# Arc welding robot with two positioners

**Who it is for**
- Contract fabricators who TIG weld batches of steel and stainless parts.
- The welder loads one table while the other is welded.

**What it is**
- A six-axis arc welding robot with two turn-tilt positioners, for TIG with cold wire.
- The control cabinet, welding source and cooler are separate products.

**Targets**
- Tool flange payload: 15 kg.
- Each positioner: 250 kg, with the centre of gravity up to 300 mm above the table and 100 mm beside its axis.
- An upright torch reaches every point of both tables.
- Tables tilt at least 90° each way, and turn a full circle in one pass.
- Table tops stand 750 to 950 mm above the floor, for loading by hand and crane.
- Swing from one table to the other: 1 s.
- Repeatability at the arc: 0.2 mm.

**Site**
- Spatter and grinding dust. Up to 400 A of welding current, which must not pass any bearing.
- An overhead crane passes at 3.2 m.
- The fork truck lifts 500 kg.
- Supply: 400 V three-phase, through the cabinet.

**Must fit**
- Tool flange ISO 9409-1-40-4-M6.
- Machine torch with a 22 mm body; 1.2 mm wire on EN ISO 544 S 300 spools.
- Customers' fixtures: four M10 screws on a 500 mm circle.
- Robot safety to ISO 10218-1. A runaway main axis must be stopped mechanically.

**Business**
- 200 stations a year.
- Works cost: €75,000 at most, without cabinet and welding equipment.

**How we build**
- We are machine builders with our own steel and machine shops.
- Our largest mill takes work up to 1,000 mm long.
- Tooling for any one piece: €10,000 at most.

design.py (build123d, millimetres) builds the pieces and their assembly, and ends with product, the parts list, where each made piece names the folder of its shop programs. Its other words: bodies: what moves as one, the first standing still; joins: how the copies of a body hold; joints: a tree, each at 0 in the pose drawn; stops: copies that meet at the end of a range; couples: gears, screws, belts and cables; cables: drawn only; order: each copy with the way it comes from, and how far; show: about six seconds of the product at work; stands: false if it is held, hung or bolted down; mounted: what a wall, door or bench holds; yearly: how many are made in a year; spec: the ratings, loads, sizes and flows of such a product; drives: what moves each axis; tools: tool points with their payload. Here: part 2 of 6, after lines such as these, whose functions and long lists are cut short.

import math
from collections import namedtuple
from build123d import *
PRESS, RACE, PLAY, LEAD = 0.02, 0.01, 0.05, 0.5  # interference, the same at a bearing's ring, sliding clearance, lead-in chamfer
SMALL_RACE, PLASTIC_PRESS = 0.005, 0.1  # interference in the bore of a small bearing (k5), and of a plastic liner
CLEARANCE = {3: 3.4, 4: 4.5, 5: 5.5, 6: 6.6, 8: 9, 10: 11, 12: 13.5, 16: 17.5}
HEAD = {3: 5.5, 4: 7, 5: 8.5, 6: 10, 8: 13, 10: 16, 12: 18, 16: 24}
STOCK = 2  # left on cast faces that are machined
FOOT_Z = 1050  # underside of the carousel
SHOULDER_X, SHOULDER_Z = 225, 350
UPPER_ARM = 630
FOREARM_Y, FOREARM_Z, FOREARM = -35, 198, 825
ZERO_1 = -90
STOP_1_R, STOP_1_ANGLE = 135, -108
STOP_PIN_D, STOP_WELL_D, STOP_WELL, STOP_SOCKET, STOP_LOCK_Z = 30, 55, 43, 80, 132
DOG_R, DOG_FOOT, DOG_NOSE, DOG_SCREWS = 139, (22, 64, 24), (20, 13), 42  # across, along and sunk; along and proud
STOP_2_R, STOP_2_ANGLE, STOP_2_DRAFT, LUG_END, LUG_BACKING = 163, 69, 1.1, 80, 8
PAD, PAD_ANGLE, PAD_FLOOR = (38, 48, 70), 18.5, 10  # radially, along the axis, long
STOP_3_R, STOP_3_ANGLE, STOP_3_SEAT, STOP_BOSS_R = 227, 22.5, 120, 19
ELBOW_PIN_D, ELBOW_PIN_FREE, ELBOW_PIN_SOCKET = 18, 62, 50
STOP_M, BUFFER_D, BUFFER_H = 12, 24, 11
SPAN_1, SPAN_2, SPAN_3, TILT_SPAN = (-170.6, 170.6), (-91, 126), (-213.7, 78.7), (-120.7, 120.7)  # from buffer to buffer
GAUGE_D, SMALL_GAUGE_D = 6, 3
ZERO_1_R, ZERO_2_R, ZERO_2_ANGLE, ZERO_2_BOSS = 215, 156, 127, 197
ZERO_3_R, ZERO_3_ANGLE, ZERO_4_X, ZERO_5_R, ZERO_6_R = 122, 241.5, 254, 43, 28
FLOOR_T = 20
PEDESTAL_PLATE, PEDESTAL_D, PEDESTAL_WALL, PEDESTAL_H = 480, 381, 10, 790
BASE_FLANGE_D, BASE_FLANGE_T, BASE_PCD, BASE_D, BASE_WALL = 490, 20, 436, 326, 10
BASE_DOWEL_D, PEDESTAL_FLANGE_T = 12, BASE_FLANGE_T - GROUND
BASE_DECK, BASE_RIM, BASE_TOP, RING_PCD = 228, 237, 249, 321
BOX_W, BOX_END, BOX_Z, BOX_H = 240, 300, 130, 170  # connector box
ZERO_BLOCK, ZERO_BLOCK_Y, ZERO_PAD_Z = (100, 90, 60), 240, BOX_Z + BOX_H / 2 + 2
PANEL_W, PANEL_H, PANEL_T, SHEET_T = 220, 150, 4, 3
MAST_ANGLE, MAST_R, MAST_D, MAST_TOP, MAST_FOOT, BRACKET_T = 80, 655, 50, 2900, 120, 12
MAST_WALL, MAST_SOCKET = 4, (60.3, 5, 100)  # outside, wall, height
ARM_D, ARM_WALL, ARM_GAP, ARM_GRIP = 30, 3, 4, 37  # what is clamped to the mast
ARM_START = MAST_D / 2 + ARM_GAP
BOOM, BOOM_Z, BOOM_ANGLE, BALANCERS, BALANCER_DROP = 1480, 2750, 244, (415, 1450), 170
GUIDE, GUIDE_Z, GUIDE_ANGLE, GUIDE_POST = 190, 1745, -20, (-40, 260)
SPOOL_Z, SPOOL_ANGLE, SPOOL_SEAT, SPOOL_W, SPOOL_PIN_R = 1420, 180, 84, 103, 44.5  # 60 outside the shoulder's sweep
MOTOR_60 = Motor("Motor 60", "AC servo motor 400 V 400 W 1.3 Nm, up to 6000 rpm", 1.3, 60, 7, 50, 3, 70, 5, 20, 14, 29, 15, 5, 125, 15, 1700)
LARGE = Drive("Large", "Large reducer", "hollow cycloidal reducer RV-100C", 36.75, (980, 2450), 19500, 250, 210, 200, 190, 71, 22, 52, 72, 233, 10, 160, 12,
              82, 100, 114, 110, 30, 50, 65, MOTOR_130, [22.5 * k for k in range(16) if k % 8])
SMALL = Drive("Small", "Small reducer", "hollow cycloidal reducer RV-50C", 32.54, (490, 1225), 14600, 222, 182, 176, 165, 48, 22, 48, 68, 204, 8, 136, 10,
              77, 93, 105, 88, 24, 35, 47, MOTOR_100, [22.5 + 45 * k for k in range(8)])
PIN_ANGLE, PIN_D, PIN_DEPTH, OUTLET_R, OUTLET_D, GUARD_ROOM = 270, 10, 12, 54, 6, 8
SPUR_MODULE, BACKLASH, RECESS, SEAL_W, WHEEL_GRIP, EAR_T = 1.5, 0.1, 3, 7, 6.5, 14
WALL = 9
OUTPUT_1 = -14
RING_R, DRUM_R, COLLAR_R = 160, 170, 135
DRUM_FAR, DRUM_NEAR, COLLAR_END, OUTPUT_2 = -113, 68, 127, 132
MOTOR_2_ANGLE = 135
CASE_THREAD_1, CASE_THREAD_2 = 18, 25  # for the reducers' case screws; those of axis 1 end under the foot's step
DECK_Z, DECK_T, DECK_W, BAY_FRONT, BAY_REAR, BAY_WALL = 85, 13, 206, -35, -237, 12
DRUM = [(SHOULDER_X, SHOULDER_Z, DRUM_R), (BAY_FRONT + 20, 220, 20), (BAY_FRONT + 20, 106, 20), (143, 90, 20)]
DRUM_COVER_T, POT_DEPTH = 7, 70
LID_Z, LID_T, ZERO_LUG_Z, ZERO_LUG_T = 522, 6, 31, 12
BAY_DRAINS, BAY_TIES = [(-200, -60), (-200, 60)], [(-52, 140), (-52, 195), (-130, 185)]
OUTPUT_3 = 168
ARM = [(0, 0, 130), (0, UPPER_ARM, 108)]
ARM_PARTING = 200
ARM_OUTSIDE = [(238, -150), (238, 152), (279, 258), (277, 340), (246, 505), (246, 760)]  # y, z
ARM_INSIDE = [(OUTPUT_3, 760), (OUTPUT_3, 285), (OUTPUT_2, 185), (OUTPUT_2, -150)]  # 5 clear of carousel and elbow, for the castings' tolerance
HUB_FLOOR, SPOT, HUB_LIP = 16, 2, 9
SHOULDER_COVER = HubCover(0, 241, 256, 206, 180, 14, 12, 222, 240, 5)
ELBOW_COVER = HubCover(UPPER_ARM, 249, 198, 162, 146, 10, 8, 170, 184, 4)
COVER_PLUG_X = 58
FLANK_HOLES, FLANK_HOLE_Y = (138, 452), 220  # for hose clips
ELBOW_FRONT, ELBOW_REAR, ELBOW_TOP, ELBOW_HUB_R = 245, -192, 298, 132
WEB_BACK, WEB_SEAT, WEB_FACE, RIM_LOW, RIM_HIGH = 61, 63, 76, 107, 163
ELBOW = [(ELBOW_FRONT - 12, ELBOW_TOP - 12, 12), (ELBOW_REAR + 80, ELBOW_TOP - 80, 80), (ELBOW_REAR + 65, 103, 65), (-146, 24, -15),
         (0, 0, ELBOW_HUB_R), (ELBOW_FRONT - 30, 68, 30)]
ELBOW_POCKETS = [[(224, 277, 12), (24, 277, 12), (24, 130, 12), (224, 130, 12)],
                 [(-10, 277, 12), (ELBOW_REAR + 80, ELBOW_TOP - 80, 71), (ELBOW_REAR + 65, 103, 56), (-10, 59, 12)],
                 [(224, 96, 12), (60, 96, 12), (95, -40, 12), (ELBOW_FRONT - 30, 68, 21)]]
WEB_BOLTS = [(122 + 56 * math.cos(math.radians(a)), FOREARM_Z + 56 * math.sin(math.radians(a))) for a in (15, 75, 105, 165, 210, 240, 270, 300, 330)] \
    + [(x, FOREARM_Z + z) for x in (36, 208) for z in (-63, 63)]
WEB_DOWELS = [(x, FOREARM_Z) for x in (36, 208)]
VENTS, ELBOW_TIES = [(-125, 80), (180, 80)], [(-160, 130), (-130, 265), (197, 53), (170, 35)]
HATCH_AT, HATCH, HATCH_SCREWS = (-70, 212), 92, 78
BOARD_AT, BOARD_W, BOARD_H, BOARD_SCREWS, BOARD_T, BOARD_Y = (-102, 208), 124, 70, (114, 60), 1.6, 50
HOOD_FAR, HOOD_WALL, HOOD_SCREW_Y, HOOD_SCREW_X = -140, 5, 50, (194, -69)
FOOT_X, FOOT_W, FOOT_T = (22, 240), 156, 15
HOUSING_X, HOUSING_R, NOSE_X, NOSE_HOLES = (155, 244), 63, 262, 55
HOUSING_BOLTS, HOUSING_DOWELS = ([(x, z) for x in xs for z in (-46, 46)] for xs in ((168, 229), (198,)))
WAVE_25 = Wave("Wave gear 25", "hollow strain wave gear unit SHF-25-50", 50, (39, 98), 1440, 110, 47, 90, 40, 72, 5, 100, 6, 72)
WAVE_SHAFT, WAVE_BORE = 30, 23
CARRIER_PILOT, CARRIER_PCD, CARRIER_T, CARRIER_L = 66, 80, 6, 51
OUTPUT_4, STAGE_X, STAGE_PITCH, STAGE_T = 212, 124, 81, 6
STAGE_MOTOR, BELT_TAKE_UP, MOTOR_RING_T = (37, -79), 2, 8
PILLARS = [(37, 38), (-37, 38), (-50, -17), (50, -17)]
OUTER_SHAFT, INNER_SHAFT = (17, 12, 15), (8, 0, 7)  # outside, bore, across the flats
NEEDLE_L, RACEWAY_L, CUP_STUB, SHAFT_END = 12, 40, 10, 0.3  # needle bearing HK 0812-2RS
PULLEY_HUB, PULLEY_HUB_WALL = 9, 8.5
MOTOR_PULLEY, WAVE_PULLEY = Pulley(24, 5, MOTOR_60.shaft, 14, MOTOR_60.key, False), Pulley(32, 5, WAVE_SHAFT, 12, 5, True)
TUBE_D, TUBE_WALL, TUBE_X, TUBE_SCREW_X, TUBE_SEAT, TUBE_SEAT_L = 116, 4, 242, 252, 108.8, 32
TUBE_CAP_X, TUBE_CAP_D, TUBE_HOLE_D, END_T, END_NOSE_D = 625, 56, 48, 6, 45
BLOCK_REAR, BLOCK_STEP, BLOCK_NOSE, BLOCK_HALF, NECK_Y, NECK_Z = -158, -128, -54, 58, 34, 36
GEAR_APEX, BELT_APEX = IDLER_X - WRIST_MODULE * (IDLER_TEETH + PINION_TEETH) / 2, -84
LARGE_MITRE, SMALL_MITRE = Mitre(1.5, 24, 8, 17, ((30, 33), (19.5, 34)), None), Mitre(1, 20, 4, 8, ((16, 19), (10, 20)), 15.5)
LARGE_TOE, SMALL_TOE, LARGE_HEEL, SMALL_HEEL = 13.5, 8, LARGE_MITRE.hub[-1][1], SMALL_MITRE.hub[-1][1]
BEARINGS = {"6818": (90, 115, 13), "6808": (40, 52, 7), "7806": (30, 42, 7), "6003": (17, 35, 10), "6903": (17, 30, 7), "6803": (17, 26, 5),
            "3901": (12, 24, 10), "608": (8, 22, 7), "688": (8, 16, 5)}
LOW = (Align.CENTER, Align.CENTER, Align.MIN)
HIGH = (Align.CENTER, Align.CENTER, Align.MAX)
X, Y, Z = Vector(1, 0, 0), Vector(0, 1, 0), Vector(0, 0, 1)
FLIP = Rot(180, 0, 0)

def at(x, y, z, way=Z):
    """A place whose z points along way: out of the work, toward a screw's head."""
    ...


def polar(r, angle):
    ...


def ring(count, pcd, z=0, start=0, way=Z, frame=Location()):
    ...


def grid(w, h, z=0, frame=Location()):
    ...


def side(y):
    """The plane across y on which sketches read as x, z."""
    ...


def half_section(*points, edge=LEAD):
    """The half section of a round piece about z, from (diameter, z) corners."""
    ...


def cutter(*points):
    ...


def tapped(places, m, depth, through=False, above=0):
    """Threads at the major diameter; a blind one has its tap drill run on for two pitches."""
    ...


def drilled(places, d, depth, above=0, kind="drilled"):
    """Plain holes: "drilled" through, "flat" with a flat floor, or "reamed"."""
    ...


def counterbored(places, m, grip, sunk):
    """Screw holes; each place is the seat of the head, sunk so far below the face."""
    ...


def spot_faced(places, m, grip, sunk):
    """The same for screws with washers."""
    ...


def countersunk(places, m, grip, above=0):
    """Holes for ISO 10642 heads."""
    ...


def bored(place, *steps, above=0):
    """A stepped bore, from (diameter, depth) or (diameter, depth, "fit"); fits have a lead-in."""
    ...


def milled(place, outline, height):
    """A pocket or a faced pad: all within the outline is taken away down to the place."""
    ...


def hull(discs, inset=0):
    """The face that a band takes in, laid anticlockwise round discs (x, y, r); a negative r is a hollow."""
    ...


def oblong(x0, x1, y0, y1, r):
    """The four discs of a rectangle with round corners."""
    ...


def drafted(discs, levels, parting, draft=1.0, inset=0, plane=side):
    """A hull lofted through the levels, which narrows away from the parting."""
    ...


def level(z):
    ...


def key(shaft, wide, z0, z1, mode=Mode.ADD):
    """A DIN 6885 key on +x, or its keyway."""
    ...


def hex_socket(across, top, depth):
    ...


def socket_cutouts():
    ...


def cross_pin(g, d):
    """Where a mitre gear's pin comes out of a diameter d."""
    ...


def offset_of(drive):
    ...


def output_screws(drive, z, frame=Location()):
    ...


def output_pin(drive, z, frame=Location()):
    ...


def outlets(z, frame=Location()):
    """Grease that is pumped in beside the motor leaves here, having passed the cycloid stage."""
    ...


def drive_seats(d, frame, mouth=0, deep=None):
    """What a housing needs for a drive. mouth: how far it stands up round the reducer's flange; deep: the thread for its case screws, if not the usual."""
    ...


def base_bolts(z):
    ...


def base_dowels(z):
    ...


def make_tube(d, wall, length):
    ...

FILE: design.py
def make_pedestal_flange():
    with BuildPart() as flange:
        with BuildSketch():
            Circle(BASE_FLANGE_D / 2)
            Circle(160, mode=Mode.SUBTRACT)
        extrude(amount=PEDESTAL_FLANGE_T)
        tapped(base_bolts(PEDESTAL_FLANGE_T), 16, PEDESTAL_FLANGE_T, through=True)
        drilled(base_dowels(PEDESTAL_FLANGE_T), BASE_DOWEL_D - PRESS, PEDESTAL_FLANGE_T, kind="reamed through")
    return flange.part


def make_gusset():
    with BuildPart() as gusset:
        with BuildSketch():
            Polygon((0, 0), (46, 0), (46, 10), (8, 132), (0, 132), align=None)
        extrude(amount=BRACKET_T)
    return gusset.part


def make_mast_gusset():
    reach, rim = MAST_R + 50 - PEDESTAL_D / 2, (BASE_FLANGE_D - PEDESTAL_D) / 2 + 2
    with BuildPart() as gusset:
        with BuildSketch():
            Polygon((0, -BASE_FLANGE_T), (0, -240), (12, -240), (reach, -30), (reach, -BRACKET_T), (rim, -BRACKET_T), (rim, -BASE_FLANGE_T), align=None)
        extrude(amount=BRACKET_T)
    return gusset.part


def mast_screws(z):
    return grid(MAST_FOOT - 30, MAST_FOOT - 30, z)


def make_mast_shelf():
    with BuildPart() as shelf:
        with BuildSketch():
            add(hull(oblong(-MAST_R + 150, 80, -75, 75, 8)))
            with Locations((-MAST_R, 0)):
                Circle(BASE_FLANGE_D / 2, mode=Mode.SUBTRACT)
        extrude(amount=BRACKET_T)
        tapped(mast_screws(BRACKET_T), 10, BRACKET_T, through=True)
    return shelf.part


def make_mast_foot():
    with BuildPart() as foot:
        with BuildSketch():
            RectangleRounded(MAST_FOOT, MAST_FOOT, 8)
            Circle(10, mode=Mode.SUBTRACT)
        extrude(amount=BRACKET_T)
        drilled(mast_screws(BRACKET_T), CLEARANCE[10], BRACKET_T)
    return foot.part


def make_mast_socket():
    return make_tube(*MAST_SOCKET)


def make_mast():
    return make_tube(MAST_D, MAST_WALL, MAST_TOP - PEDESTAL_H - BRACKET_T)


def make_boom():
    return make_tube(ARM_D, ARM_WALL, BOOM - ARM_START)


GUIDE_END = GUIDE - ARM_D / 2 - ARM_GAP


def make_guide_arm():
    return make_tube(ARM_D, ARM_WALL, GUIDE_END - ARM_START)  # the hose package slides past it, and is not tied to it


def make_guide_post():
    return make_tube(ARM_D, ARM_WALL, GUIDE_POST[1] - GUIDE_POST[0])


def make_tube_clamp(d):
    """A bought T connector; its socket points along z, the tube of diameter d runs along y."""
    start = d / 2 + ARM_GAP
    with BuildPart() as clamp:
        with Locations(at(0, 0, 0, Y)):
            Cylinder(d / 2 + 7, d + 20)
        Cylinder(ARM_D / 2 + 7, start + ARM_GRIP, align=LOW)
        with Locations((0, 0, -d / 2 - 12), (0, -ARM_D / 2 - 11, start + 22)):  # the lugs of its two screws
            Box(26, 22, 22)
            Cylinder(6.5, 42, rotation=(0, 90, 0))
        drilled([at(0, d / 2 + 10, 0, Y)], d, d + 20)
        drilled([Pos(0, 0, start + ARM_GRIP)], ARM_D, ARM_GRIP)
    return clamp.part


def make_balancer():
    """A spring balancer on its pipe clip; the boom runs along z, and y is up."""
    with BuildPart() as balancer:
        with BuildSketch():
            add(hull([(0, -BALANCER_DROP, 52), (0, -BALANCER_DROP - 62, 20)]))
        extrude(amount=26, both=True)
        fillet(balancer.edges().filter_by(Plane.XY), 8)
        with Locations((0, -BALANCER_DROP)):  # the spring's hub
            Cylinder(24, 62)
        with Locations(at(0, 0, 0, -Y)):
            Cylinder(4, BALANCER_DROP, align=LOW)
        Cylinder(ARM_D / 2 + 4, 20)
        Cylinder(ARM_D / 2, 20, mode=Mode.SUBTRACT)
    return balancer.part


def make_hub_spindle():
    with BuildPart() as spindle:
        revolve(half_section((0, ARM_START), (ARM_D, ARM_START), (ARM_D, SPOOL_SEAT + 80), (40, SPOOL_SEAT + 80), (40, SPOOL_SEAT + 90), (0, SPOOL_SEAT + 90)))
        with BuildSketch(level(ARM_START + ARM_GRIP)):  # its back plate
            RectangleRounded(90, 100, 6)
        extrude(amount=8)
    return spindle.part


def make_brake_hub():
    """Takes an EN ISO 544 S 300 spool by its drive pin."""
    bore, end = ARM_D + 2 * PLAY, SPOOL_W + 22
    with BuildPart() as hub:
        revolve(half_section((bore, -8), (110, -8), (110, 0), (50, 0), (50, end - 6), (46, end), (41, end), (41, 80 - PLAY), (bore, 80 - PLAY)))
        with Locations((SPOOL_PIN_R, 0, 0)):
            Cone(4.8, 4, 12, align=LOW)
    return hub.part


def make_hub_nut():
    with BuildPart() as nut:
        revolve(half_section((50, 0), (76, 0), (76, 16), (50, 16)))
        with PolarLocations(41, 8):
            Cylinder(7, 16, align=LOW, mode=Mode.SUBTRACT)
    return nut.part


def make_spool():
    with BuildPart() as spool:  # EN ISO 544 S 300
        revolve(half_section((50.5, 0), (300, 0), (300, 6), (200, 6), (200, SPOOL_W - 6), (300, SPOOL_W - 6), (300, SPOOL_W), (50.5, SPOOL_W), edge=1))
        drilled([at(SPOOL_PIN_R, 0, 0, -Z)], 10, 20)
    return spool.part


def make_wire_coil():
    with BuildPart() as coil:
        revolve(half_section((200, 6), (280, 6), (280, SPOOL_W - 6), (200, SPOOL_W - 6), edge=0))
    return coil.part


# ================================================================ base (origin at its underside)
BASE_OUTPUT = FOOT_Z + OUTPUT_1 - PEDESTAL_H
PANEL = at(0, BOX_END, BOX_Z, Y)
BASE_HUB = at(0, 0, BASE_OUTPUT, -Z)
BASE_STOP = Pos(*polar(STOP_1_R, STOP_1_ANGLE), BASE_OUTPUT)
STOP_LOCK = Rot(0, 0, STOP_1_ANGLE) * at(BASE_D / 2, 0, STOP_LOCK_Z, X)
STOP_LOCK_WALL = BASE_D / 2 - STOP_1_R - STOP_PIN_D / 2
BASE_EARTH = at(BASE_WALL - BOX_W / 2, BOX_END - 60, BOX_Z, X) * Rot(0, 0, 90)


def base_skin():
    with BuildPart() as skin:
        revolve(half_section((0, -STOCK), (BASE_FLANGE_D, -STOCK), (BASE_FLANGE_D, BASE_FLANGE_T - 2), (BASE_FLANGE_D - 4, BASE_FLANGE_T),
                             (BASE_D + 8, BASE_FLANGE_T), (BASE_D, BASE_FLANGE_T + 4), (BASE_D, 192), (BASE_D + 14, 196), (BASE_D + 14, 218), (364, 222),
                             (363, BASE_RIM + STOCK), (300, BASE_RIM + STOCK), (298, BASE_TOP), (0, BASE_TOP), edge=0))
        with BuildSketch(side(60)):
            with Locations((0, BOX_Z)):
                RectangleRounded(BOX_W, BOX_H, 14)
        extrude(amount=60 - BOX_END)
        with BuildSketch(level(ZERO_PAD_Z + STOCK)), Locations((0, ZERO_BLOCK_Y)):  # pad for the zero block
            RectangleRounded(*ZERO_BLOCK[:2], 4)
        extrude(amount=-6)
    return skin.part


def base_room():
    inside = BASE_D - 2 * BASE_WALL
    with BuildPart() as room:
        revolve(half_section((0, -STOCK), (inside, -STOCK), (inside, BASE_DECK - 10), (inside - 20, BASE_DECK), (0, BASE_DECK), edge=0))
        with BuildSketch(side(60)):
            with Locations((0, BOX_Z)):
                RectangleRounded(BOX_W - 2 * BASE_WALL, BOX_H - 2 * BASE_WALL, 8)
        extrude(amount=60 + 14 - BOX_END)
        with BuildSketch(side(60)):
            with Locations((0, BOX_Z)):
                RectangleRounded(PANEL_W - 44, PANEL_H - 40, 12)
        extrude(amount=60 - BOX_END)
        with Locations(BASE_STOP):  # boss of the stop pin
            Cone(STOP_WELL_D / 2 + 2, STOP_WELL_D / 2 + 8, STOP_WELL + STOP_SOCKET + BASE_WALL, align=HIGH, mode=Mode.SUBTRACT)
    return room.part


def deck_drains():
    return ring(3, 110, BASE_TOP, 30)  # for leaking grease, and to clamp it by


def base_clamp_holes():
    return [Pos(*polar(BASE_PCD / 2, angle), BASE_FLANGE_T) for angle in (35, 145, 225, 315)]


def zero_block_screws(z):
    return [Pos(x, ZERO_BLOCK_Y, z) for x in (-30, 30)]


def zero_block_dowels(z):
    return [Pos(s * 32, ZERO_BLOCK_Y + s * 28, z) for s in (-1, 1)]


def make_base():
    deck = BASE_OUTPUT - BASE_DECK
    with BuildPart() as base:
        add(base_skin())
        add(base_room(), mode=Mode.SUBTRACT)
        milled(at(0, 0, 0, -Z), Face(Wire.make_circle(BASE_FLANGE_D / 2 + 12)), STOCK + 1)
        counterbored(base_bolts(BASE_FLANGE_T - SPOT), 16, BASE_FLANGE_T - SPOT + STOCK, SPOT)
        drilled(base_clamp_holes(), 8, BASE_FLANGE_T + STOCK)
        drilled([place * FLIP for place in base_dowels(0)], BASE_DOWEL_D + PRESS, BASE_FLANGE_T, kind="reamed through")
        drilled(deck_drains(), 8, BASE_TOP - BASE_DECK)
        bored(Pos(0, 0, BASE_TOP), (LARGE.output, RECESS, "fit"), (LARGE.tube + GUARD_ROOM, BASE_TOP - BASE_DECK))
        counterbored(output_screws(LARGE, HUB_FLOOR, BASE_HUB), 12, HUB_FLOOR + RECESS, deck - HUB_FLOOR)
        drilled([output_pin(LARGE, 0, BASE_HUB) * FLIP], PIN_D + PRESS, deck, kind="reamed through")
        tapped([place * FLIP for place in outlets(0, BASE_HUB)], 8, deck, through=True)
        milled(Pos(0, 0, BASE_RIM), Face(Wire.make_circle(195), [Wire.make_circle(151)]), STOCK)
        milled(Pos(0, 0, BASE_OUTPUT), Face(Wire.make_circle(160), [Wire.make_circle(STOP_1_R - 16)]), RECESS)  # the stop's track
        bored(BASE_STOP, (STOP_WELL_D, STOP_WELL), above=RECESS)
        drilled([BASE_STOP * Pos(0, 0, -STOP_WELL)], STOP_PIN_D, STOP_SOCKET, kind="reamed")
        tapped([STOP_LOCK], 8, STOP_LOCK_WALL + 1, through=True)
        tapped(ring(4, RING_PCD, BASE_RIM, 45), 5, 12)
        milled(Pos(0, ZERO_BLOCK_Y + 3, ZERO_PAD_Z), hull(oblong(-60, 60, -52, 52, 10)), STOCK)
        tapped(zero_block_screws(ZERO_PAD_Z), 8, BASE_WALL + 2, through=True)
        drilled(zero_block_dowels(ZERO_PAD_Z), PIN_D + PRESS, BASE_WALL + 2, kind="reamed through")
        tapped(grid(PANEL_W - 20, PANEL_H - 20, frame=PANEL), 5, 11)
        tapped([BASE_EARTH * Pos(0, 0, -BASE_WALL) * FLIP], 6, BASE_WALL, through=True)
    return base.part


def make_zero_block():
    w, deep, high = ZERO_BLOCK
    with BuildPart() as block:
        with BuildSketch(level(ZERO_PAD_Z)), Locations((0, ZERO_BLOCK_Y)):
            RectangleRounded(w, deep, 4)
        extrude(amount=high)
        counterbored(zero_block_screws(ZERO_PAD_Z + high - 21), 8, high - 21, 21)
        drilled([Pos(*polar(ZERO_1_R, ZERO_1 + 180), ZERO_PAD_Z + high)], GAUGE_D, 15, kind="reamed")
        drilled([place * FLIP for place in zero_block_dowels(ZERO_PAD_Z)], PIN_D - PRESS, PIN_DEPTH + 1, kind="reamed")
    return block.part


def make_stop_pin():
    """z = 0 is the stop's track; its head carries the buffer ring."""
    d, head, foot = STOP_PIN_D - PLAY, HEAD[STOP_M], -STOP_WELL - STOP_SOCKET
    with BuildPart() as pin:
        revolve(half_section((0, foot), (d, foot), (d, 0), (head, 0), (head, BUFFER_H), (0, BUFFER_H)))
    return pin.part


def dog_screws():
    return [Pos(0, s * DOG_SCREWS / 2, 0) for s in (-1, 1)]


def make_stop_dog():
    """Its foot is let into the carousel's underside, z = 0, so that the pocket's ends take the blow."""
    across, along, sunk = DOG_FOOT
    with BuildPart() as dog:
        with BuildSketch():
            RectangleRounded(across, along - 2 * PLAY, 1)
        extrude(amount=-sunk)
        Box(across, *DOG_NOSE, align=LOW)
        countersunk(dog_screws(), 8, sunk)
    return dog.part


def make_base_ring():
    with BuildPart() as collar:
        add(make_tube(346, 20, FLOOR_T))
        milled(Pos(0, 0, FLOOR_T / 2), Face(Wire.make_circle(183), [Wire.make_circle(168)]), FLOOR_T / 2)
        countersunk(ring(4, RING_PCD, FLOOR_T, 45), 5, FLOOR_T)
    return collar.part


def make_connector_panel():
    with BuildPart() as panel:
        with BuildSketch():
            RectangleRounded(PANEL_W, PANEL_H, 8)
        extrude(amount=PANEL_T)
        drilled(grid(PANEL_W - 20, PANEL_H - 20, PANEL_T), CLEARANCE[5], PANEL_T)
        socket_cutouts()
    return panel.part


# ================================================================ carousel
DRIVE_1 = Pos(0, 0, OUTPUT_1) * Rot(0, 180, 0)
DRIVE_2 = at(SHOULDER_X, OUTPUT_2, SHOULDER_Z, Y) * Rot(0, 0, MOTOR_2_ANGLE)
MOTOR_2_AT = (DRIVE_2 * Pos(offset_of(LARGE), 0, 0)).position
DRUM_INSET = -DRUM_FAR * math.tan(math.radians(1))
DRUM_SCREWS = [(SHOULDER_X + x, SHOULDER_Z + z) for x, z in (polar(DRUM_R - DRUM_INSET - 5, a) for a in (-48, 0, 48, 96, 144))] \
    + [(BAY_FRONT + 7, 212), (BAY_FRONT + 7, 112), (140, 81)]
LID_SCREWS = grid(56, 76, LID_Z, Pos(SHOULDER_X, 10, 0))
CAROUSEL_STOP = at(-DOG_R, 0, 0, -Z)
LUG_ROOT = OUTPUT_2 + 4


def about_shoulder(r, angle):
    x, z = polar(r, angle)
    return SHOULDER_X + x, SHOULDER_Z + z


def beside(angle, out, ahead):
    """The point so far out along the radius at an angle, and so far ahead of it."""
    return tuple(Vector(*polar(out, angle)) + Vector(*polar(ahead, angle + 90)))[:2]


def stop_boss(s):
    """What the rear (1) or the front (-1) buffer block of axis 2 meets; it runs into the next rib."""
    angle, face, r = STOP_2_ANGLE + s * PAD_ANGLE - SPAN_2[s < 0], PAD[2] / 2, 4
    inner, outer, root = COLLAR_R - 8, STOP_2_R + PAD[0] / 2 - 2, DRUM_NEAR - 8
    corners = [beside(angle, out, s * (face + r + back)) for out, back in ((inner, 0), (outer, 0), (outer - 8, 26), (inner - 15, 35))][::s]
    lean = (LUG_ROOT - root) * math.tan(math.radians(STOP_2_DRAFT))
    return drafted([(SHOULDER_X + x, SHOULDER_Z + z, r) for x, z in corners], (root, COLLAR_END), root, STOP_2_DRAFT, -lean)


def rib(a, b, thick):
    return drafted([(*a, thick / 2 + 1), (*b, thick / 2 + 1)], (DRUM_NEAR - 8, DECK_W / 2), DRUM_NEAR - 8, 1.5)


def carousel_skin():
    deck_top, motor_x = DECK_Z + DECK_T, -offset_of(LARGE)
    with BuildPart() as skin:
        add(drafted(DRUM, (DRUM_FAR - STOCK, 0, DRUM_NEAR), 0))
        fillet(skin.faces().sort_by(Axis.Y)[-1].edges(), 9)
        with Locations(at(SHOULDER_X, DRUM_NEAR, SHOULDER_Z, Y)):
            add(cutter((0, -1), (2 * COLLAR_R + 26, -1), (2 * COLLAR_R + 6, 9), (2 * COLLAR_R + 2, COLLAR_END - DRUM_NEAR), (0, COLLAR_END - DRUM_NEAR)))
        revolve(half_section((0, -STOCK), (2 * RING_R, -STOCK), (2 * RING_R, 42), (2 * RING_R - 6, 45), (272, 45), (272, 64), (268, 66), (224, 66), (224, DECK_Z + 5),
                             (0, DECK_Z + 5), edge=0))
        with BuildSketch(level(40)):  # the ring runs up into the front slope
            Circle(RING_R - 0.5)
            with Locations((100, -20)):
                Rectangle(100, 170, align=(Align.MIN, Align.CENTER), mode=Mode.INTERSECT)
        extrude(amount=47)
        with BuildSketch(level(40)):  # room for the pinion, and metal above the stop dog's screws
            with Locations((motor_x, 0)):
                Circle(46)
        extrude(amount=DECK_Z - 38)
        with BuildSketch(level(ZERO_LUG_Z)):  # zero lug
            add(hull(oblong(BAY_REAR + 4, -150, -20, 20, 6)))
        extrude(amount=ZERO_LUG_T)
        with BuildSketch(level(DECK_Z)):
            add(hull(oblong(BAY_REAR + 1, 105, -DECK_W / 2, DECK_W / 2, 5)))
        extrude(amount=DECK_T)
        with BuildSketch(side(DECK_W / 2 - 1)):  # motor bay
            Polygon((BAY_REAR, DECK_Z + 2), (BAY_FRONT + 4, DECK_Z + 2), (BAY_FRONT + 4, 228), (-60, 228), (-205, 188), (BAY_REAR, 186), align=None)
        extrude(amount=DECK_W - 2)
        with BuildSketch(level(deck_top)):
            add(hull(oblong(BAY_REAR + BAY_WALL, BAY_FRONT - 0.5, BAY_WALL - DECK_W / 2, DECK_W / 2 - BAY_WALL, 6)))
        extrude(amount=140, mode=Mode.SUBTRACT)
        with BuildSketch(side(0)):  # its windows
            add(hull(oblong(-205, -68, 113, 166, 8)))
        extrude(amount=DECK_W, both=True, mode=Mode.SUBTRACT)
        with BuildSketch(level(deck_top - 1)):  # motor pad
            add(hull(oblong(motor_x - 63, motor_x + 60, -63, 63, 10)))
        extrude(amount=OUTPUT_1 + LARGE.face + STOCK - deck_top + 1)
        add([rib((205, 235), (112, 62), 22), rib((135, 272), (-28, 101), 11), rib((110, 305), (-28, 218), 11)])
        add([stop_boss(s) for s in (-1, 1)])
        add(drafted(oblong(SHOULDER_X - 40, SHOULDER_X + 40, LID_Z - 24, LID_Z + 1.5, 4), (-40, 0, 58), 0, 1.1))
        with BuildSketch(Plane((218, -33, 123), x_dir=(4, 0, 3), z_dir=(3, 0, -4))):  # groove in the front slope
            SlotOverall(100, 8)
        extrude(amount=8, both=True, mode=Mode.SUBTRACT)
    return skin.part

def carousel_room():
    """The cored hollows: the motor room with its cable way, and both gear rooms."""
    seat = OUTPUT_2 - LARGE.face - STOCK
    with BuildPart() as room:
        add(drafted(DRUM, (DRUM_FAR - STOCK, 0, DRUM_NEAR - WALL), 0, inset=WALL + 1))
        Box(800, 400, 2 * (OUTPUT_1 + LARGE.face + STOCK), mode=Mode.SUBTRACT)
        with BuildSketch(side(seat)):
            with Locations((SHOULDER_X, SHOULDER_Z)):
                Circle(LARGE.pilot / 2 + 10)
            with Locations((MOTOR_2_AT.X, MOTOR_2_AT.Z)):
                Circle(42)
        extrude(amount=-60, mode=Mode.SUBTRACT)
        with BuildSketch(side(seat)):
            with Locations((MOTOR_2_AT.X, MOTOR_2_AT.Z)):
                RectangleRounded(128, 128, 12, rotation=45)
        extrude(amount=-25, mode=Mode.SUBTRACT)
        with Locations(at(MOTOR_2_AT.X, seat, MOTOR_2_AT.Z, Y)):
            Cone(25, 23.5, 32, align=LOW)
        with Locations((0, 0, OUTPUT_1 + LARGE.face + STOCK)):
            Cone(29, 24, 30, align=LOW)
        with BuildSketch(Plane.YZ.offset(BAY_FRONT - 2)):
            add(hull(oblong(-88, -56, 112, 200, 10)))
        extrude(amount=24)
        for frame, mouth in ((DRIVE_1, OUTPUT_1 + STOCK), (DRIVE_2, COLLAR_END - OUTPUT_2)):
            with Locations(frame):
                add(cutter((0, mouth), (LARGE.flange - 2, mouth), (LARGE.flange - 2, STOCK - LARGE.back), (LARGE.pilot - 6, STOCK - LARGE.back),
                           (LARGE.pilot - 6, STOCK - LARGE.floor), (0, STOCK - LARGE.floor)))
        with BuildSketch(level(-STOCK)):  # relief under the front slope
            Circle(RING_R - 11)
            Circle(RING_R - 25, mode=Mode.SUBTRACT)
            with Locations((110, -20)):
                Rectangle(100, 130, align=(Align.MIN, Align.CENTER), mode=Mode.INTERSECT)
        extrude(amount=66 + STOCK)
    return room.part


def make_carousel():
    motor_x, seat = -offset_of(LARGE), OUTPUT_2 - LARGE.face
    with BuildPart() as carousel:
        add(carousel_skin())
        add(carousel_room(), mode=Mode.SUBTRACT)
        drilled([Pos(x, y, DECK_Z + DECK_T) for x, y in BAY_DRAINS], 9, DECK_T)
        drilled([at(x, s * DECK_W / 2, z, s * Y) for x, z in BAY_TIES for s in (-1, 1)], 9, BAY_WALL)  # for cable ties, and to clamp it by
        milled(at(0, 0, 0, -Z), Face(Wire.make_circle(RING_R + 12)), STOCK)
        milled(Pos(motor_x, 0, OUTPUT_1 + LARGE.face), hull(oblong(-72, 61, -72, 72, 9.5)), STOCK)
        milled(Location(side(DRUM_FAR)), hull([(SHOULDER_X, SHOULDER_Z, DRUM_R + 10), (-25, 225, 20), (-25, 98, 20), (150, 87, 20)]), STOCK)
        milled(DRIVE_2 * at(offset_of(LARGE), 0, -LARGE.face, -Z), hull(oblong(-67, 67, -67, 67, 10)), STOCK)
        drive_seats(LARGE, DRIVE_1, LARGE.back + OUTPUT_1, CASE_THREAD_1)
        drive_seats(LARGE, DRIVE_2, LARGE.back + COLLAR_END - OUTPUT_2, CASE_THREAD_2)
        tapped([at(x, DRUM_FAR, z, -Y) for x, z in DRUM_SCREWS], 5, 12)
        across, along, sunk = DOG_FOOT
        milled(CAROUSEL_STOP * Pos(0, 0, -sunk), hull(oblong(-across / 2 - 4.5, across, -along / 2, along / 2, 4.5)), sunk)
        tapped([CAROUSEL_STOP * screw * Pos(0, 0, -sunk) for screw in dog_screws()], 8, 17)
        drilled([at(-ZERO_1_R, 0, ZERO_LUG_Z, -Z)], GAUGE_D, ZERO_LUG_T, kind="reamed through")
        x, z = about_shoulder(ZERO_2_R, ZERO_2_BOSS)
        drilled([at(x, COLLAR_END, z, Y)], GAUGE_D, 12, kind="reamed")
        milled(Pos(SHOULDER_X, 10, LID_Z - 0.5), hull(oblong(-55, 55, -65, 65, 10)), 2)
        tapped([place * Pos(0, 0, -0.5) for place in LID_SCREWS], 5, 20, through=True)
    return carousel.part


POT = [(MOTOR_2_AT.X, MOTOR_2_AT.Z, 82), (MOTOR_2_AT.X - 30, MOTOR_2_AT.Z - 30, 82)]


def drum_cover_skin():
    with BuildPart() as skin:
        add(drafted(POT, (DRUM_FAR - 1, DRUM_FAR - POT_DEPTH), DRUM_FAR, 3))
        fillet(skin.faces().sort_by(Axis.Y)[0].edges(), 12)
        add(drafted(DRUM, (DRUM_FAR, DRUM_FAR - DRUM_COVER_T), DRUM_FAR, 3, DRUM_INSET))
    return skin.part


def drum_cover_room():
    with BuildPart() as room:
        add(drafted(POT, (DRUM_FAR, DRUM_FAR - POT_DEPTH + 6), DRUM_FAR, 3, 6))
        fillet(room.faces().sort_by(Axis.Y)[0].edges(), 6)
    return room.part


def make_drum_cover():
    with BuildPart() as cover:
        add(drum_cover_skin())
        add(drum_cover_room(), mode=Mode.SUBTRACT)
        drilled([at(x, DRUM_FAR - DRUM_COVER_T, z, -Y) for x, z in DRUM_SCREWS], CLEARANCE[5], DRUM_COVER_T)
    return cover.part


def make_top_plate():
    with BuildPart() as plate:
        with BuildSketch(level(LID_Z - 0.5)):
            add(hull(oblong(SHOULDER_X - 80, SHOULDER_X + 80, -42, 62, 6)))
        extrude(amount=LID_T)
        countersunk([place * Pos(0, 0, LID_T - 0.5) for place in LID_SCREWS], 5, LID_T)
    return plate.part


# ================================================================ upper arm
def cranked(outside, inside, inset, edge):
    """The arm's tapered outline, cut to its cranked side view."""
    with BuildPart() as arm:
        with BuildSketch(Plane.YZ) as view:
            Polygon(*outside, *inside, align=None)
            fillet(view.vertices().filter_by_position(Axis.Y, 0, UPPER_ARM), 60)
        extrude(amount=200, both=True)
        add(drafted(ARM, (110, ARM_PARTING, 300), ARM_PARTING, 1.1, inset), mode=Mode.INTERSECT)
        flanks = [face for face in arm.faces() if abs(face.normal_at().Y) < 0.1]
        fillet([e for e in arm.edges() if sum(e in face.edges() for face in flanks) == 1], edge)
    return arm.part


HUBS = [(SHOULDER_COVER, LARGE, OUTPUT_2), (ELBOW_COVER, SMALL, OUTPUT_3)]
ARM_EARTH = at(0, OUTPUT_2 + HUB_FLOOR, 0, Y) * Rot(0, 0, 305) * Pos(53, 0, 0) * Rot(0, 0, 90)


def stop_lug():
    """A wedge, on whose flanks the two buffer blocks lie along the circle."""
    inner, outer, r = STOP_2_R - PAD[0] / 2 + 2, STOP_2_R + PAD[0] / 2, 3
    corners = [beside(STOP_2_ANGLE + s * PAD_ANGLE, out, -s * (PAD[2] / 2 + r)) for s, out in ((-1, inner), (-1, outer), (1, outer), (1, inner))]
    return drafted([(x, z, r) for x, z in corners], (LUG_END, LUG_ROOT), LUG_ROOT, STOP_2_DRAFT)


def pad_seat(s):
    """The middle of the lug's rear (1) or front (-1) flank."""
    angle, (cos, sin) = STOP_2_ANGLE + s * PAD_ANGLE, polar(1, STOP_2_DRAFT)
    (x, z), (u, w) = beside(angle, STOP_2_R, -s * PAD[2] / 2), polar(1, angle)
    flank = Plane((x, LUG_ROOT, z), x_dir=(s * u, 0, s * w), z_dir=(-s * w * cos, -sin, s * u * cos))
    return Location(flank) * Pos(0, LUG_END + 2 + PAD[1] / 2 - LUG_ROOT, 0)


def flank_hole(z):
    (_, _, low), (_, _, high) = ARM
    return at(low + (high - low) * z / UPPER_ARM, FLANK_HOLE_Y, z, X)


def upper_arm_skin():
    with BuildPart() as skin:
        add(cranked(ARM_OUTSIDE, ARM_INSIDE, 0, 7))
        for c, d, y in HUBS:
            with Locations(at(0, c.seat + STOCK, c.z, Y)):
                Cone(c.d / 2 + 0.4, c.d / 2, 16, align=HIGH)
            with Locations(at(0, y - RECESS - STOCK, c.z, -Y)):  # pad for the reducer
                Cone(d.output / 2 + HUB_LIP + 0.4, d.output / 2 + HUB_LIP, 8, align=HIGH)
        add(stop_lug())
    return skin.part


def upper_arm_room():
    outside = [(y - WALL, z + 2) for y, z in ARM_OUTSIDE]
    inside = [(OUTPUT_3 + HUB_FLOOR + SPOT, 760), (OUTPUT_3 + HUB_FLOOR + SPOT, 540), (OUTPUT_3 + WALL, 480), (OUTPUT_3 + WALL, 282),
              (OUTPUT_2 + HUB_FLOOR + SPOT, 205), (OUTPUT_2 + HUB_FLOOR + SPOT, -150)]
    with BuildPart() as room:
        add(cranked(outside, inside, WALL, 4))
        for c in (SHOULDER_COVER, ELBOW_COVER):
            with Locations(at(0, c.seat + STOCK, c.z, Y)):
                Cylinder(c.opening / 2 - 3, 22, align=HIGH)
        x, z = polar(STOP_2_R, STOP_2_ANGLE)
        with Locations(at(x, OUTPUT_2 + HUB_FLOOR, z, Y)):  # the floor is thicker behind the lug
            Cone(64, 50, SPOT + LUG_BACKING, align=LOW, mode=Mode.SUBTRACT)
    return room.part


def hub_holes(c, d, y):
    frame = at(0, y + HUB_FLOOR + SPOT, c.z, Y)
    return [frame * Pos(*polar(d.out_pcd / 2, angle), 0) for angle in (20, 45, 135, 160, 250, 290)]  # to clamp it by


def make_upper_arm():
    floor = HUB_FLOOR + SPOT
    with BuildPart() as arm:
        add(upper_arm_skin())
        add(upper_arm_room(), mode=Mode.SUBTRACT)
        for (c, d, y), zero in zip(HUBS, (polar(ZERO_2_R, ZERO_2_ANGLE), polar(ZERO_3_R, ZERO_3_ANGLE))):
            hub = at(0, y, c.z, Y)
            milled(at(0, y - RECESS, c.z, -Y), Face(Wire.make_circle(d.output / 2 + HUB_LIP + 3), [Wire.make_circle(d.output / 2 - 12)]), STOCK)
            bored(at(0, y - RECESS, c.z, -Y), (d.output, RECESS, "fit"), (d.tube + GUARD_ROOM, RECESS + floor), above=STOCK)
            spot_faced(output_screws(d, HUB_FLOOR, hub), d.out_screw, HUB_FLOOR + RECESS, SPOT)
            drilled([output_pin(d, 0, hub) * FLIP], PIN_D + PRESS, floor, kind="reamed through")
            tapped([place * FLIP for place in outlets(0, hub)], 8, floor, through=True)
            milled(at(0, c.seat, c.z, Y), Face(Wire.make_circle(c.d / 2 + 4)), STOCK)
            bored(at(0, c.seat, c.z, Y), (c.opening, 15, "fit"))
            tapped(ring(4, c.pcd, 0, 45, frame=at(0, c.seat, c.z, Y)), c.screw, 8.2)
            drilled(hub_holes(c, d, y), 8, floor + RECESS + STOCK)
            drilled([at(zero[0], c.seat, c.z + zero[1], Y)], GAUGE_D + 2, WALL + 6)
            drilled([at(zero[0], y, c.z + zero[1], -Y)], GAUGE_D, floor, kind="reamed through")
        milled(at(0, ARM_PARTING - 4, -ARM[0][2] - 9.2, Y), hull(oblong(-30, 30, -10, 10, 9.5)), 50)  # takes off the gate
        tapped([pad_seat(s) for s in (-1, 1)], 8, 13)
        tapped([flank_hole(z) for z in FLANK_HOLES], 6, WALL + 1.5, through=True, above=0.5)
        drilled([ARM_EARTH], 36, 0, above=SPOT, kind="flat")
        tapped([ARM_EARTH], 6, 8, above=SPOT)
    return arm.part


def make_hub_cover(c):
    spigot, floor = c.opening - 2 * PLAY, c.high - c.dish
    with BuildPart() as cover:
        revolve(half_section((0, floor), (c.floor, floor), (c.rim, c.high), (c.d - 5, c.high), (c.d, c.high - 2.5), (c.d, 0), (spigot, 0), (spigot, -4), (0, -4)))
        counterbored(ring(4, c.pcd, c.high - c.screw, 45), c.screw, c.high - c.screw, c.screw)
        if c is ELBOW_COVER:
            tapped([Pos(x, 0, floor) for x in (-COVER_PLUG_X, COVER_PLUG_X)], 16, floor + 4, through=True)
    return cover.part


def make_cover_plug():
    with BuildPart() as plug:  # behind it lies a grease outlet of axis 3
        revolve(half_section((0, -10), (16, -10), (16, 0), (27, 0), (27, 2), (23, 2), (23, 7), (0, 7)))
        hex_socket(10, 7, 7)
    return plug.part


# ================================================================ elbow
DRIVE_3 = at(0, OUTPUT_3, 0, Y)
HOOD_LEAN = (WEB_BACK - HOOD_SCREW_Y) * math.tan(math.radians(1))
HOOD_SCREWS = [Pos(x, HOOD_SCREW_Y, ELBOW_TOP - HOOD_LEAN) * Rot(1, 0, 0) for x in HOOD_SCREW_X] \
    + [at(ELBOW_REAR + HOOD_LEAN, HOOD_SCREW_Y, 150, Vector(*polar(1, 181))), at(0, HOOD_SCREW_Y, HOOD_LEAN - ELBOW_HUB_R, Vector(0, *polar(1, 269)))]
HATCH_FRAME = at(HATCH_AT[0], WEB_FACE, HATCH_AT[1], Y)
BOARD_FRAME = at(BOARD_AT[0], BOARD_Y, BOARD_AT[1], -Y)
ELBOW_STOP = at(0, STOP_3_SEAT, 0, Y) * Pos(*polar(STOP_3_R, -STOP_3_ANGLE), 0)
ELBOW_STOP_SCREW = ELBOW_STOP * at(0, 0, WEB_SEAT - STOP_3_SEAT, -Z)
FOREARM_AXIS = Pos(0, FOREARM_Y, FOREARM_Z)
HOUSING_Y = WEB_SEAT - FOOT_T - FOREARM_Y


def elbow_casting():
    seat, floor = OUTPUT_3 - SMALL.back + STOCK, OUTPUT_3 - SMALL.floor + STOCK
    with BuildPart() as elbow:
        add(drafted(ELBOW, (WEB_BACK, RIM_HIGH), WEB_BACK, 1.1))
        with BuildSketch(Plane.YZ):
            Polygon((RIM_LOW - 2, ELBOW_TOP + 6), (RIM_HIGH + 2, 114), (RIM_HIGH + 2, ELBOW_TOP + 6), align=None)
        extrude(amount=300, both=True, mode=Mode.SUBTRACT)
        for discs in ELBOW_POCKETS:
            pocket = drafted(discs, (WEB_FACE, RIM_HIGH + 1), RIM_HIGH + 1, 1.2)
            add(pocket.fillet(4, pocket.faces().sort_by(Axis.Y)[0].edges()), mode=Mode.SUBTRACT)
        with Locations(at(0, WEB_FACE - 2, 0, Y)):
            Cone(ELBOW_HUB_R - 3, ELBOW_HUB_R - 10, RIM_HIGH - WEB_FACE + 2, align=LOW)
        with Locations(at(0, 0, 0, Y)):
            add(cutter((0, RIM_HIGH), (SMALL.flange, RIM_HIGH), (SMALL.flange - 3, seat), (SMALL.pilot - 5, seat), (SMALL.pilot - 8, floor), (0, floor)),
                mode=Mode.SUBTRACT)
        x, z = polar(STOP_3_R, STOP_3_ANGLE)  # the boss of the stop pin runs into the rib and the front wall
        boss = [(x, z, STOP_BOSS_R), (ELBOW_FRONT - 11, z - 11, 8), (ELBOW_FRONT - 11, z + 21, 8), (x - 11, z + 21, 8)]
        add(drafted(boss, (WEB_FACE - 1, STOP_3_SEAT + STOCK), WEB_FACE - 1, 1.2, -1))
        x, z = HATCH_AT
        add(drafted(oblong(x - 30, x + 30, z - 20, z + 15, 8), (WEB_BACK, WEB_FACE + 1), WEB_FACE + 1, 3), mode=Mode.SUBTRACT)
        with Locations(*grid(*BOARD_SCREWS, frame=BOARD_FRAME)):
            Cone(5.5, 4.5, WEB_BACK - BOARD_Y + 1, align=HIGH)
        for screw in HOOD_SCREWS:  # lugs for the hood
            with Locations(screw * Pos(0, 0, -HOOD_WALL - 5.4)):
                add(lug(screw))
    return elbow.part


def lug(screw):
    """A drafted lug behind the hood's wall, in the frame of its screw."""
    toward_web = (screw.inverse() * Pos(0, 1, 0) * screw).position.project_to_plane(Plane.XY).normalized()
    ends = [Plane(toward_web * h + Z * lift, x_dir=Z, z_dir=toward_web) * Wire.make_rect(10.4 - 2 * lift, w) for h, lift, w in ((14, 0, 14), (-8, 0.5, 12))]
    return Solid.make_loft(ends, ruled=True)


def make_elbow_housing():
    with BuildPart() as elbow:
        add(elbow_casting())
        counterbored([at(x, WEB_FACE - SPOT, z, Y) for x, z in WEB_BOLTS], 10, WEB_FACE - SPOT - WEB_BACK, SPOT + 2)
        milled(Location(side(WEB_SEAT)), hull(oblong(FOOT_X[0] - 2, ELBOW_FRONT + 12, FOREARM_Z - FOOT_W / 2 - 1, FOREARM_Z + FOOT_W / 2 + 1, 9.5)), STOCK)
        milled(DRIVE_3 * at(offset_of(SMALL), 0, -SMALL.face, -Z), Face(Wire.make_circle(67.5)), STOCK)
        drilled([at(x, WEB_SEAT, z, -Y) for x, z in WEB_DOWELS], 8 + PRESS, 9, kind="reamed")
        drive_seats(SMALL, DRIVE_3, SMALL.back + RIM_HIGH - OUTPUT_3)
        milled(ELBOW_STOP, Face(Wire.make_circle(STOP_BOSS_R - 4)), STOCK)
        drilled([ELBOW_STOP], ELBOW_PIN_D, ELBOW_PIN_SOCKET, kind="reamed")
        counterbored([ELBOW_STOP_SCREW], 8, STOP_3_SEAT - ELBOW_PIN_SOCKET - WEB_SEAT, WEB_SEAT - WEB_BACK)
        drilled([at(0, RIM_HIGH, 0, Y) * Pos(*polar(ZERO_3_R, -ZERO_3_ANGLE), 0)], GAUGE_D, 12, kind="reamed")
        tapped(grid(HATCH_SCREWS, HATCH_SCREWS, frame=HATCH_FRAME), 4, 8)
        tapped(grid(*BOARD_SCREWS, frame=BOARD_FRAME), 3, 8)
        tapped([screw * Pos(0, 0, -HOOD_WALL) for screw in HOOD_SCREWS], 4, 11, through=True, above=0.5)
        tapped([at(ELBOW_FRONT, 90, z, X) for z in (136, 175, 202)], 6, 13, through=True)  # for hose clips
        tapped([at(ELBOW_FRONT, 90, 96, X)], 6, 13)  # the fourth ends in the boss
        drilled([at(x, WEB_FACE, z, Y) for x, z in VENTS], 18, WEB_FACE - WEB_BACK)
        drilled([at(x, WEB_FACE, z, Y) for x, z in ELBOW_TIES], 7, WEB_FACE - WEB_BACK)  # for cable ties, and to clamp it by
        drilled([Pos(171, 126, 120)], 14, 14)
    return elbow.part


def make_elbow_stop_pin():
    """z = 0 is the mouth of its socket. A screw holds its foot, and its top carries the buffer ring."""
    d, foot = ELBOW_PIN_D - PLAY, -ELBOW_PIN_SOCKET
    with BuildPart() as pin:
        revolve(half_section((0, foot), (d, foot), (d, ELBOW_PIN_FREE), (0, ELBOW_PIN_FREE)))
        tapped([at(0, 0, foot, -Z)], 8, 18)
    return pin.part


def hood_body(inset):
    with BuildPart() as hood:
        add(drafted(ELBOW, (WEB_BACK, HOOD_FAR + inset), WEB_BACK, inset=inset))
        with BuildSketch(Plane.YZ):
            Polygon((-98 + 1.2 * inset, ELBOW_TOP + 5), (-150 + 1.2 * inset, 205), (-150, ELBOW_TOP + 5), align=None)
        extrude(amount=300, both=True, mode=Mode.SUBTRACT)
    return hood.part


def make_hood():
    with BuildPart() as hood:
        add(hood_body(0))
        add(hood_body(HOOD_WALL), mode=Mode.SUBTRACT)
        add(hood_notch(), mode=Mode.SUBTRACT)
        countersunk(HOOD_SCREWS, 4, HOOD_WALL + 0.1, above=0.3)
        drilled([at(ELBOW_FRONT, FOREARM_Y - NOSE_HOLES, FOREARM_Z + z, X) for z in (-NOSE_HOLES, NOSE_HOLES)], 5, HOOD_WALL + 4)
    return hood.part


def hood_notch():
    notch = hull([(FOREARM_Y, FOREARM_Z, HOUSING_R + 1.5), (WEB_BACK + 5, FOREARM_Z, HOUSING_R + 1.5)])
    return Solid.extrude(Plane.YZ.offset(ELBOW_FRONT - 15) * notch, X * 20)


def make_hatch():
    with BuildPart() as hatch:
        with BuildSketch():
            RectangleRounded(HATCH, HATCH, 4)
        extrude(amount=SHEET_T)
        drilled(grid(HATCH_SCREWS, HATCH_SCREWS, SHEET_T), CLEARANCE[4], SHEET_T)
    return hatch.part


def make_signal_board():
    with BuildPart() as board:
        with BuildSketch():
            RectangleRounded(BOARD_W, BOARD_H, 3)
            with GridLocations(*BOARD_SCREWS, 2, 2):
                Circle(1.6, mode=Mode.SUBTRACT)
        extrude(amount=BOARD_T)
    return board.part


# ---------------------------------------------------------------- forearm drive: origin on the forearm's axis, above axis 3
def make_foot_plate():
    with BuildPart() as foot:
        with BuildSketch(side(HOUSING_Y)):
            add(hull(oblong(FOOT_X[0], FOOT_X[1] - 1, -FOOT_W / 2, FOOT_W / 2, 10)))
        extrude(amount=-FOOT_T)
        tapped([at(x, HOUSING_Y + FOOT_T, z - FOREARM_Z, Y) for x, z in WEB_BOLTS], 10, FOOT_T, through=True)
        counterbored([at(x, HOUSING_Y + 6, z, Y) for x, z in HOUSING_BOLTS], 8, 6, FOOT_T - 6)
        drilled([at(x, HOUSING_Y + FOOT_T, z, Y) for x, z in HOUSING_DOWELS], 8 + PRESS, FOOT_T, kind="reamed through")
        drilled([at(x, HOUSING_Y + FOOT_T, z - FOREARM_Z, Y) for x, z in WEB_DOWELS], 8 - PRESS, FOOT_T, kind="reamed through")
    return foot.part


def housing_outline():
    with BuildSketch() as outline:
        Circle(HOUSING_R)
        Rectangle(HOUSING_Y, 2 * HOUSING_R, align=(Align.MIN, Align.CENTER))
    return outline.face()


def make_nose_housing():
    rear, front = HOUSING_X
    with BuildPart() as housing:
        extrude(Plane.YZ.offset(rear) * housing_outline(), front - rear, X)
        with BuildSketch(Plane.YZ.offset(front)):
            Circle(HOUSING_R)
        extrude(amount=NOSE_X - front)
        bearing, floor = NOSE_X - OUTPUT_4 - 12, NOSE_X - OUTPUT_4 + WAVE_25.length
        bored(at(NOSE_X, 0, 0, X), (TUBE_D + 2, bearing - 14), (BEARINGS["6818"][1] - PRESS, bearing, "fit"), (WAVE_25.d, floor, "fit"), (50, NOSE_X - rear))
        counterbored(wave_case_screws(WAVE_25, -WAVE_25.length - 5.5, at(OUTPUT_4, 0, 0, X)), 4, 5.5, 4.5)
        tapped([at(rear, y, z, -X) for y, z in PILLARS], 6, NOSE_X - floor - rear, through=True)
        tapped([at(x, HOUSING_Y, z, Y) for x, z in HOUSING_BOLTS], 8, 17)
        drilled([at(x, HOUSING_Y, z, Y) for x, z in HOUSING_DOWELS], 8 - PRESS, 11, kind="reamed")
        tapped([at(front, NOSE_HOLES, z, X) for z in (-NOSE_HOLES, NOSE_HOLES)], 5, 6)  # for hose clips
        drilled([at(ZERO_4_X, 0, HOUSING_R)], SMALL_GAUGE_D, HOUSING_R - TUBE_D / 2, kind="reamed through")
    return housing.part


def wave_case_screws(w, z, frame=Location()):
    return ring(w.count, w.case_pcd, z, 0, -Z, frame)


def wave_output_screws(w, z, frame=Location()):
    return ring(w.count, w.out_pcd, z, 180 / w.count, frame=frame)


def make_wave_case(w):
    """A strain wave gear unit with its crossed roller bearing; the output face is z = 0."""
    bore, back = w.output + 2 * PLAY, -w.length
    with BuildPart() as case:
        revolve(half_section((bore, -8), (w.d - PLAY, -8), (w.d - PLAY, back), (WAVE_SHAFT + 2 * PLAY, back), (WAVE_SHAFT + 2 * PLAY, back + 7), (bore, back + 7),
                             (bore, -20), (bore + 5, -20), (bore + 5, -14), (bore, -14)))
        tapped(wave_case_screws(w, back), 4, 9)
    return case.part


def make_wave_output(w):
    bore, cup, end = WAVE_SHAFT + 2 * PLAY, w.output - 3, 8 - w.length
    with BuildPart() as output:
        revolve(half_section((w.recess, 0), (w.output, 0), (w.output, -14.05), (w.output + 4, -14.05), (w.output + 4, -19.95), (w.output, -19.95), (w.output, end),
                             (cup, end), (cup, -22), (bore, -22), (bore, -3), (w.recess, -3), edge=0.3))
        tapped(wave_output_screws(w, 0), w.out_screw, 12)
    return output.part


def make_wave_generator(w):
    cam, end = w.output - 3.2, 7.1 - w.length
    with BuildPart() as generator:
        revolve(half_section((WAVE_BORE, -5), (WAVE_SHAFT, -5), (WAVE_SHAFT, -22.1), (cam, -22.1), (cam, end), (WAVE_SHAFT, end), (WAVE_SHAFT, -w.shaft),
                             (WAVE_BORE, -w.shaft)))
        key(WAVE_SHAFT, WAVE_PULLEY.key, 1 - w.shaft, WAVE_PULLEY.wide - 1 - w.shaft)
        drilled([Location()], WAVE_BORE, w.shaft)
    return generator.part


def make_stage_plate():
    """Carries one wrist motor and the rear bearing of the next shaft; the middle one of the three is turned over."""
    x, y = STAGE_MOTOR
    with BuildPart() as plate:
        with BuildSketch() as outline:
            Circle(47)
            for pillar in PILLARS:
                add(hull([(*pillar, 8), (0, 0, 24)]))
            add(hull(oblong(x - 35, x + 35, y - 35, y + 35, 6)))
            add(hull([(x, y, 27), (12, -12, 27)]))
        extrude(amount=STAGE_T)
        bored(Pos(0, 0, STAGE_T), (CARRIER_PILOT, STAGE_T, "fit"))
        drilled([Pos(x, y, STAGE_T)], MOTOR_60.pilot + 2 * BELT_TAKE_UP, STAGE_T)  # the motor slides to tighten its belt
        drilled([Pos(*pillar, STAGE_T) for pillar in PILLARS], CLEARANCE[6], STAGE_T)
        tapped(ring(4, CARRIER_PCD, STAGE_T), 4, STAGE_T, through=True)
        drilled(ring(4, MOTOR_60.pcd, STAGE_T, 45, frame=Pos(x, y, 0)), CLEARANCE[5] + 2 * BELT_TAKE_UP, STAGE_T)
    return plate.part


def make_motor_ring():
    with BuildPart() as clamp:  # the nut of a wrist motor's four screws
        with BuildSketch():
            RectangleRounded(MOTOR_60.flange + 2, MOTOR_60.flange + 2, 6)
            Circle(23, mode=Mode.SUBTRACT)
        extrude(amount=MOTOR_RING_T)
        tapped(ring(4, MOTOR_60.pcd, MOTOR_RING_T, 45), 5, MOTOR_RING_T, through=True)
    return clamp.part


def make_pillar(length, stud):
    with BuildPart() as pillar:
        with BuildSketch():
            RegularPolygon(5, 6, major_radius=False)
        extrude(amount=length)
        revolve(half_section((0, length), (6, length), (6, length + stud), (0, length + stud)))
        tapped([FLIP], 6, 13)
    return pillar.part


def make_bearing_carrier():
    """z runs rearward from the stage plate. The outer shaft's bearing sits in the first step of its bore, the inner shaft's in the second."""
    (_, first, wide), (_, second, _) = BEARINGS["6903"], BEARINGS["608"]
    pilot, flange, nose, way = CARRIER_PILOT - PLAY, CARRIER_PCD + 10, first + 8, OUTER_SHAFT[0] + 2
    with BuildPart() as carrier:
        revolve(half_section((way, -4), (pilot, -4), (pilot, 0), (flange, 0), (flange, CARRIER_T), (nose, CARRIER_T), (nose, CARRIER_L), (first - RACE, CARRIER_L),
                             (first - RACE, CARRIER_L - wide), (second - RACE, CARRIER_L - wide), (second - RACE, CARRIER_L - 2 * wide), (way, CARRIER_L - 2 * wide)))
        drilled(ring(4, CARRIER_PCD, CARRIER_T), CLEARANCE[4], CARRIER_T)
    return carrier.part


OUTER_X = (OUTPUT_4 - WAVE_25.shaft - STAGE_PITCH - PULLEY_HUB, FOREARM + GEAR_APEX - LARGE_TOE)
INNER_X = (OUTER_X[0] - STAGE_PITCH, FOREARM + BELT_APEX - SMALL_TOE)
NEEDLE_X, REAR_BEARINGS = sum(INNER_X) // 2, ("6903", "608")


def shaft_flats(shaft, ends):
    """From and to: under the pulley, and on the outer shaft under the mitre gear."""
    return [(ends[0] - 6, ends[0] + PULLEY_HUB + WAVE_PULLEY.wide)] + [(ends[1] - LARGE_HEEL + LARGE_TOE, ends[1] + 6)] * (shaft is OUTER_SHAFT)


def shaft_profile(shaft, ends):
    """Corners (x, r). The seat of the rear bearing is k5, and the inner shaft's raceway h6; the rest lets them pass."""
    k, d, (start, end) = int(shaft is INNER_SHAFT), shaft[0], ends
    wide, r = BEARINGS[REAR_BEARINGS[k]][2], (d - PLAY) / 2
    seat = STAGE_X - k * STAGE_PITCH - CARRIER_L + k * wide
    lands = [(seat, seat + wide + 1, d + SMALL_RACE)] + [(NEEDLE_X - RACEWAY_L / 2, NEEDLE_X + RACEWAY_L / 2, d - SMALL_RACE)] * k
    steps = [corner for x0, x1, land in lands for corner in ((x0 - 1, r), (x0, land / 2), (x1, land / 2), (x1 + 1, r))]
    return [(start, r - SHAFT_END), (start + SHAFT_END, r), *steps, (end - SHAFT_END, r), (end, r - SHAFT_END)]


def make_long_shaft(shaft, ends):
    d, bore, flats = shaft
    with BuildPart() as rod:
        with BuildSketch():
            Polygon((ends[0], bore / 2), (ends[1], bore / 2), *shaft_profile(shaft, ends)[::-1], align=None)
        revolve(axis=Axis.X)
        for x0, x1 in shaft_flats(shaft, ends):
            with Locations(*(((x0 + x1) / 2, 0, s * (flats / 2 + 2)) for s in (-1, 1))):
                Box(x1 - x0, 2 * d, 4, mode=Mode.SUBTRACT)
        if not bore:
            drilled([at(FOREARM + BELT_APEX, 0, 0, -X) * cross_pin(SMALL_MITRE, d)], 3 - PRESS, d, kind="reamed through")
    return rod.part

def make_needle_bearing():
    """Steadies the inner shaft half way along the outer one. It is sealed and greased for life, and runs on the hardened shaft."""
    d, bore, half = OUTER_SHAFT[1] - PLAY, INNER_SHAFT[0] + 0.03, NEEDLE_L / 2
    with BuildPart() as bearing:
        revolve(half_section((bore, -half), (d, -half), (d, half), (bore, half), edge=0.6))
    return bearing.part


BEARING_CUP_L = BELT_APEX - SMALL_HEEL - GEAR_APEX + LARGE_TOE


def make_bearing_cup():
    """Holds the inner shaft's front bearing in the mouth of the outer shaft."""
    stub, (bore, seat, wide) = OUTER_SHAFT[1] - PLAY, BEARINGS["688"]
    floor = BEARING_CUP_L - wide
    with BuildPart() as cup:
        revolve(half_section((bore + 1, -CUP_STUB), (stub, -CUP_STUB), (stub, 0), (seat + 3, 0), (seat + 3, BEARING_CUP_L), (seat - RACE, BEARING_CUP_L),
                             (seat - RACE, floor), (seat - 3, floor), (seat - 3, floor - 0.5), (bore + 1, floor - 0.5), edge=0.3))
    return cup.part


# ================================================================ forearm
TUBE_BORE = TUBE_D - 2 * TUBE_WALL
TUBE_END = FOREARM + BLOCK_REAR - END_T
TUBE_CAP = at(TUBE_D / 2, 0, TUBE_CAP_X, X)
END_NOSE = GEAR_APEX - LARGE_HEEL - BLOCK_REAR


def tube_screws(r):
    return [Rot(0, 0, 45 + 90 * k) * at(r, 0, TUBE_SCREW_X, X) for k in range(4)]


def make_forearm_root():
    spigot, journal, z = TUBE_SEAT - PLAY, BEARINGS["6818"][0] + RACE, OUTPUT_4
    with BuildPart() as root:
        revolve(half_section((26, z - 2), (WAVE_25.recess - PLAY, z - 2), (WAVE_25.recess - PLAY, z), (journal, z), (journal, z + 25), (97, z + 25), (97, z + 27),
                             (114, z + 27), (114, TUBE_X), (spigot, TUBE_X), (spigot, TUBE_X + TUBE_SEAT_L - 1), (83, TUBE_X + TUBE_SEAT_L - 1), (83, z + 12), (26, z + 12)))
        drilled(wave_output_screws(WAVE_25, z + 12), CLEARANCE[5], 12)
        tapped(tube_screws(spigot / 2), 5, 13, through=True)
    return root.part
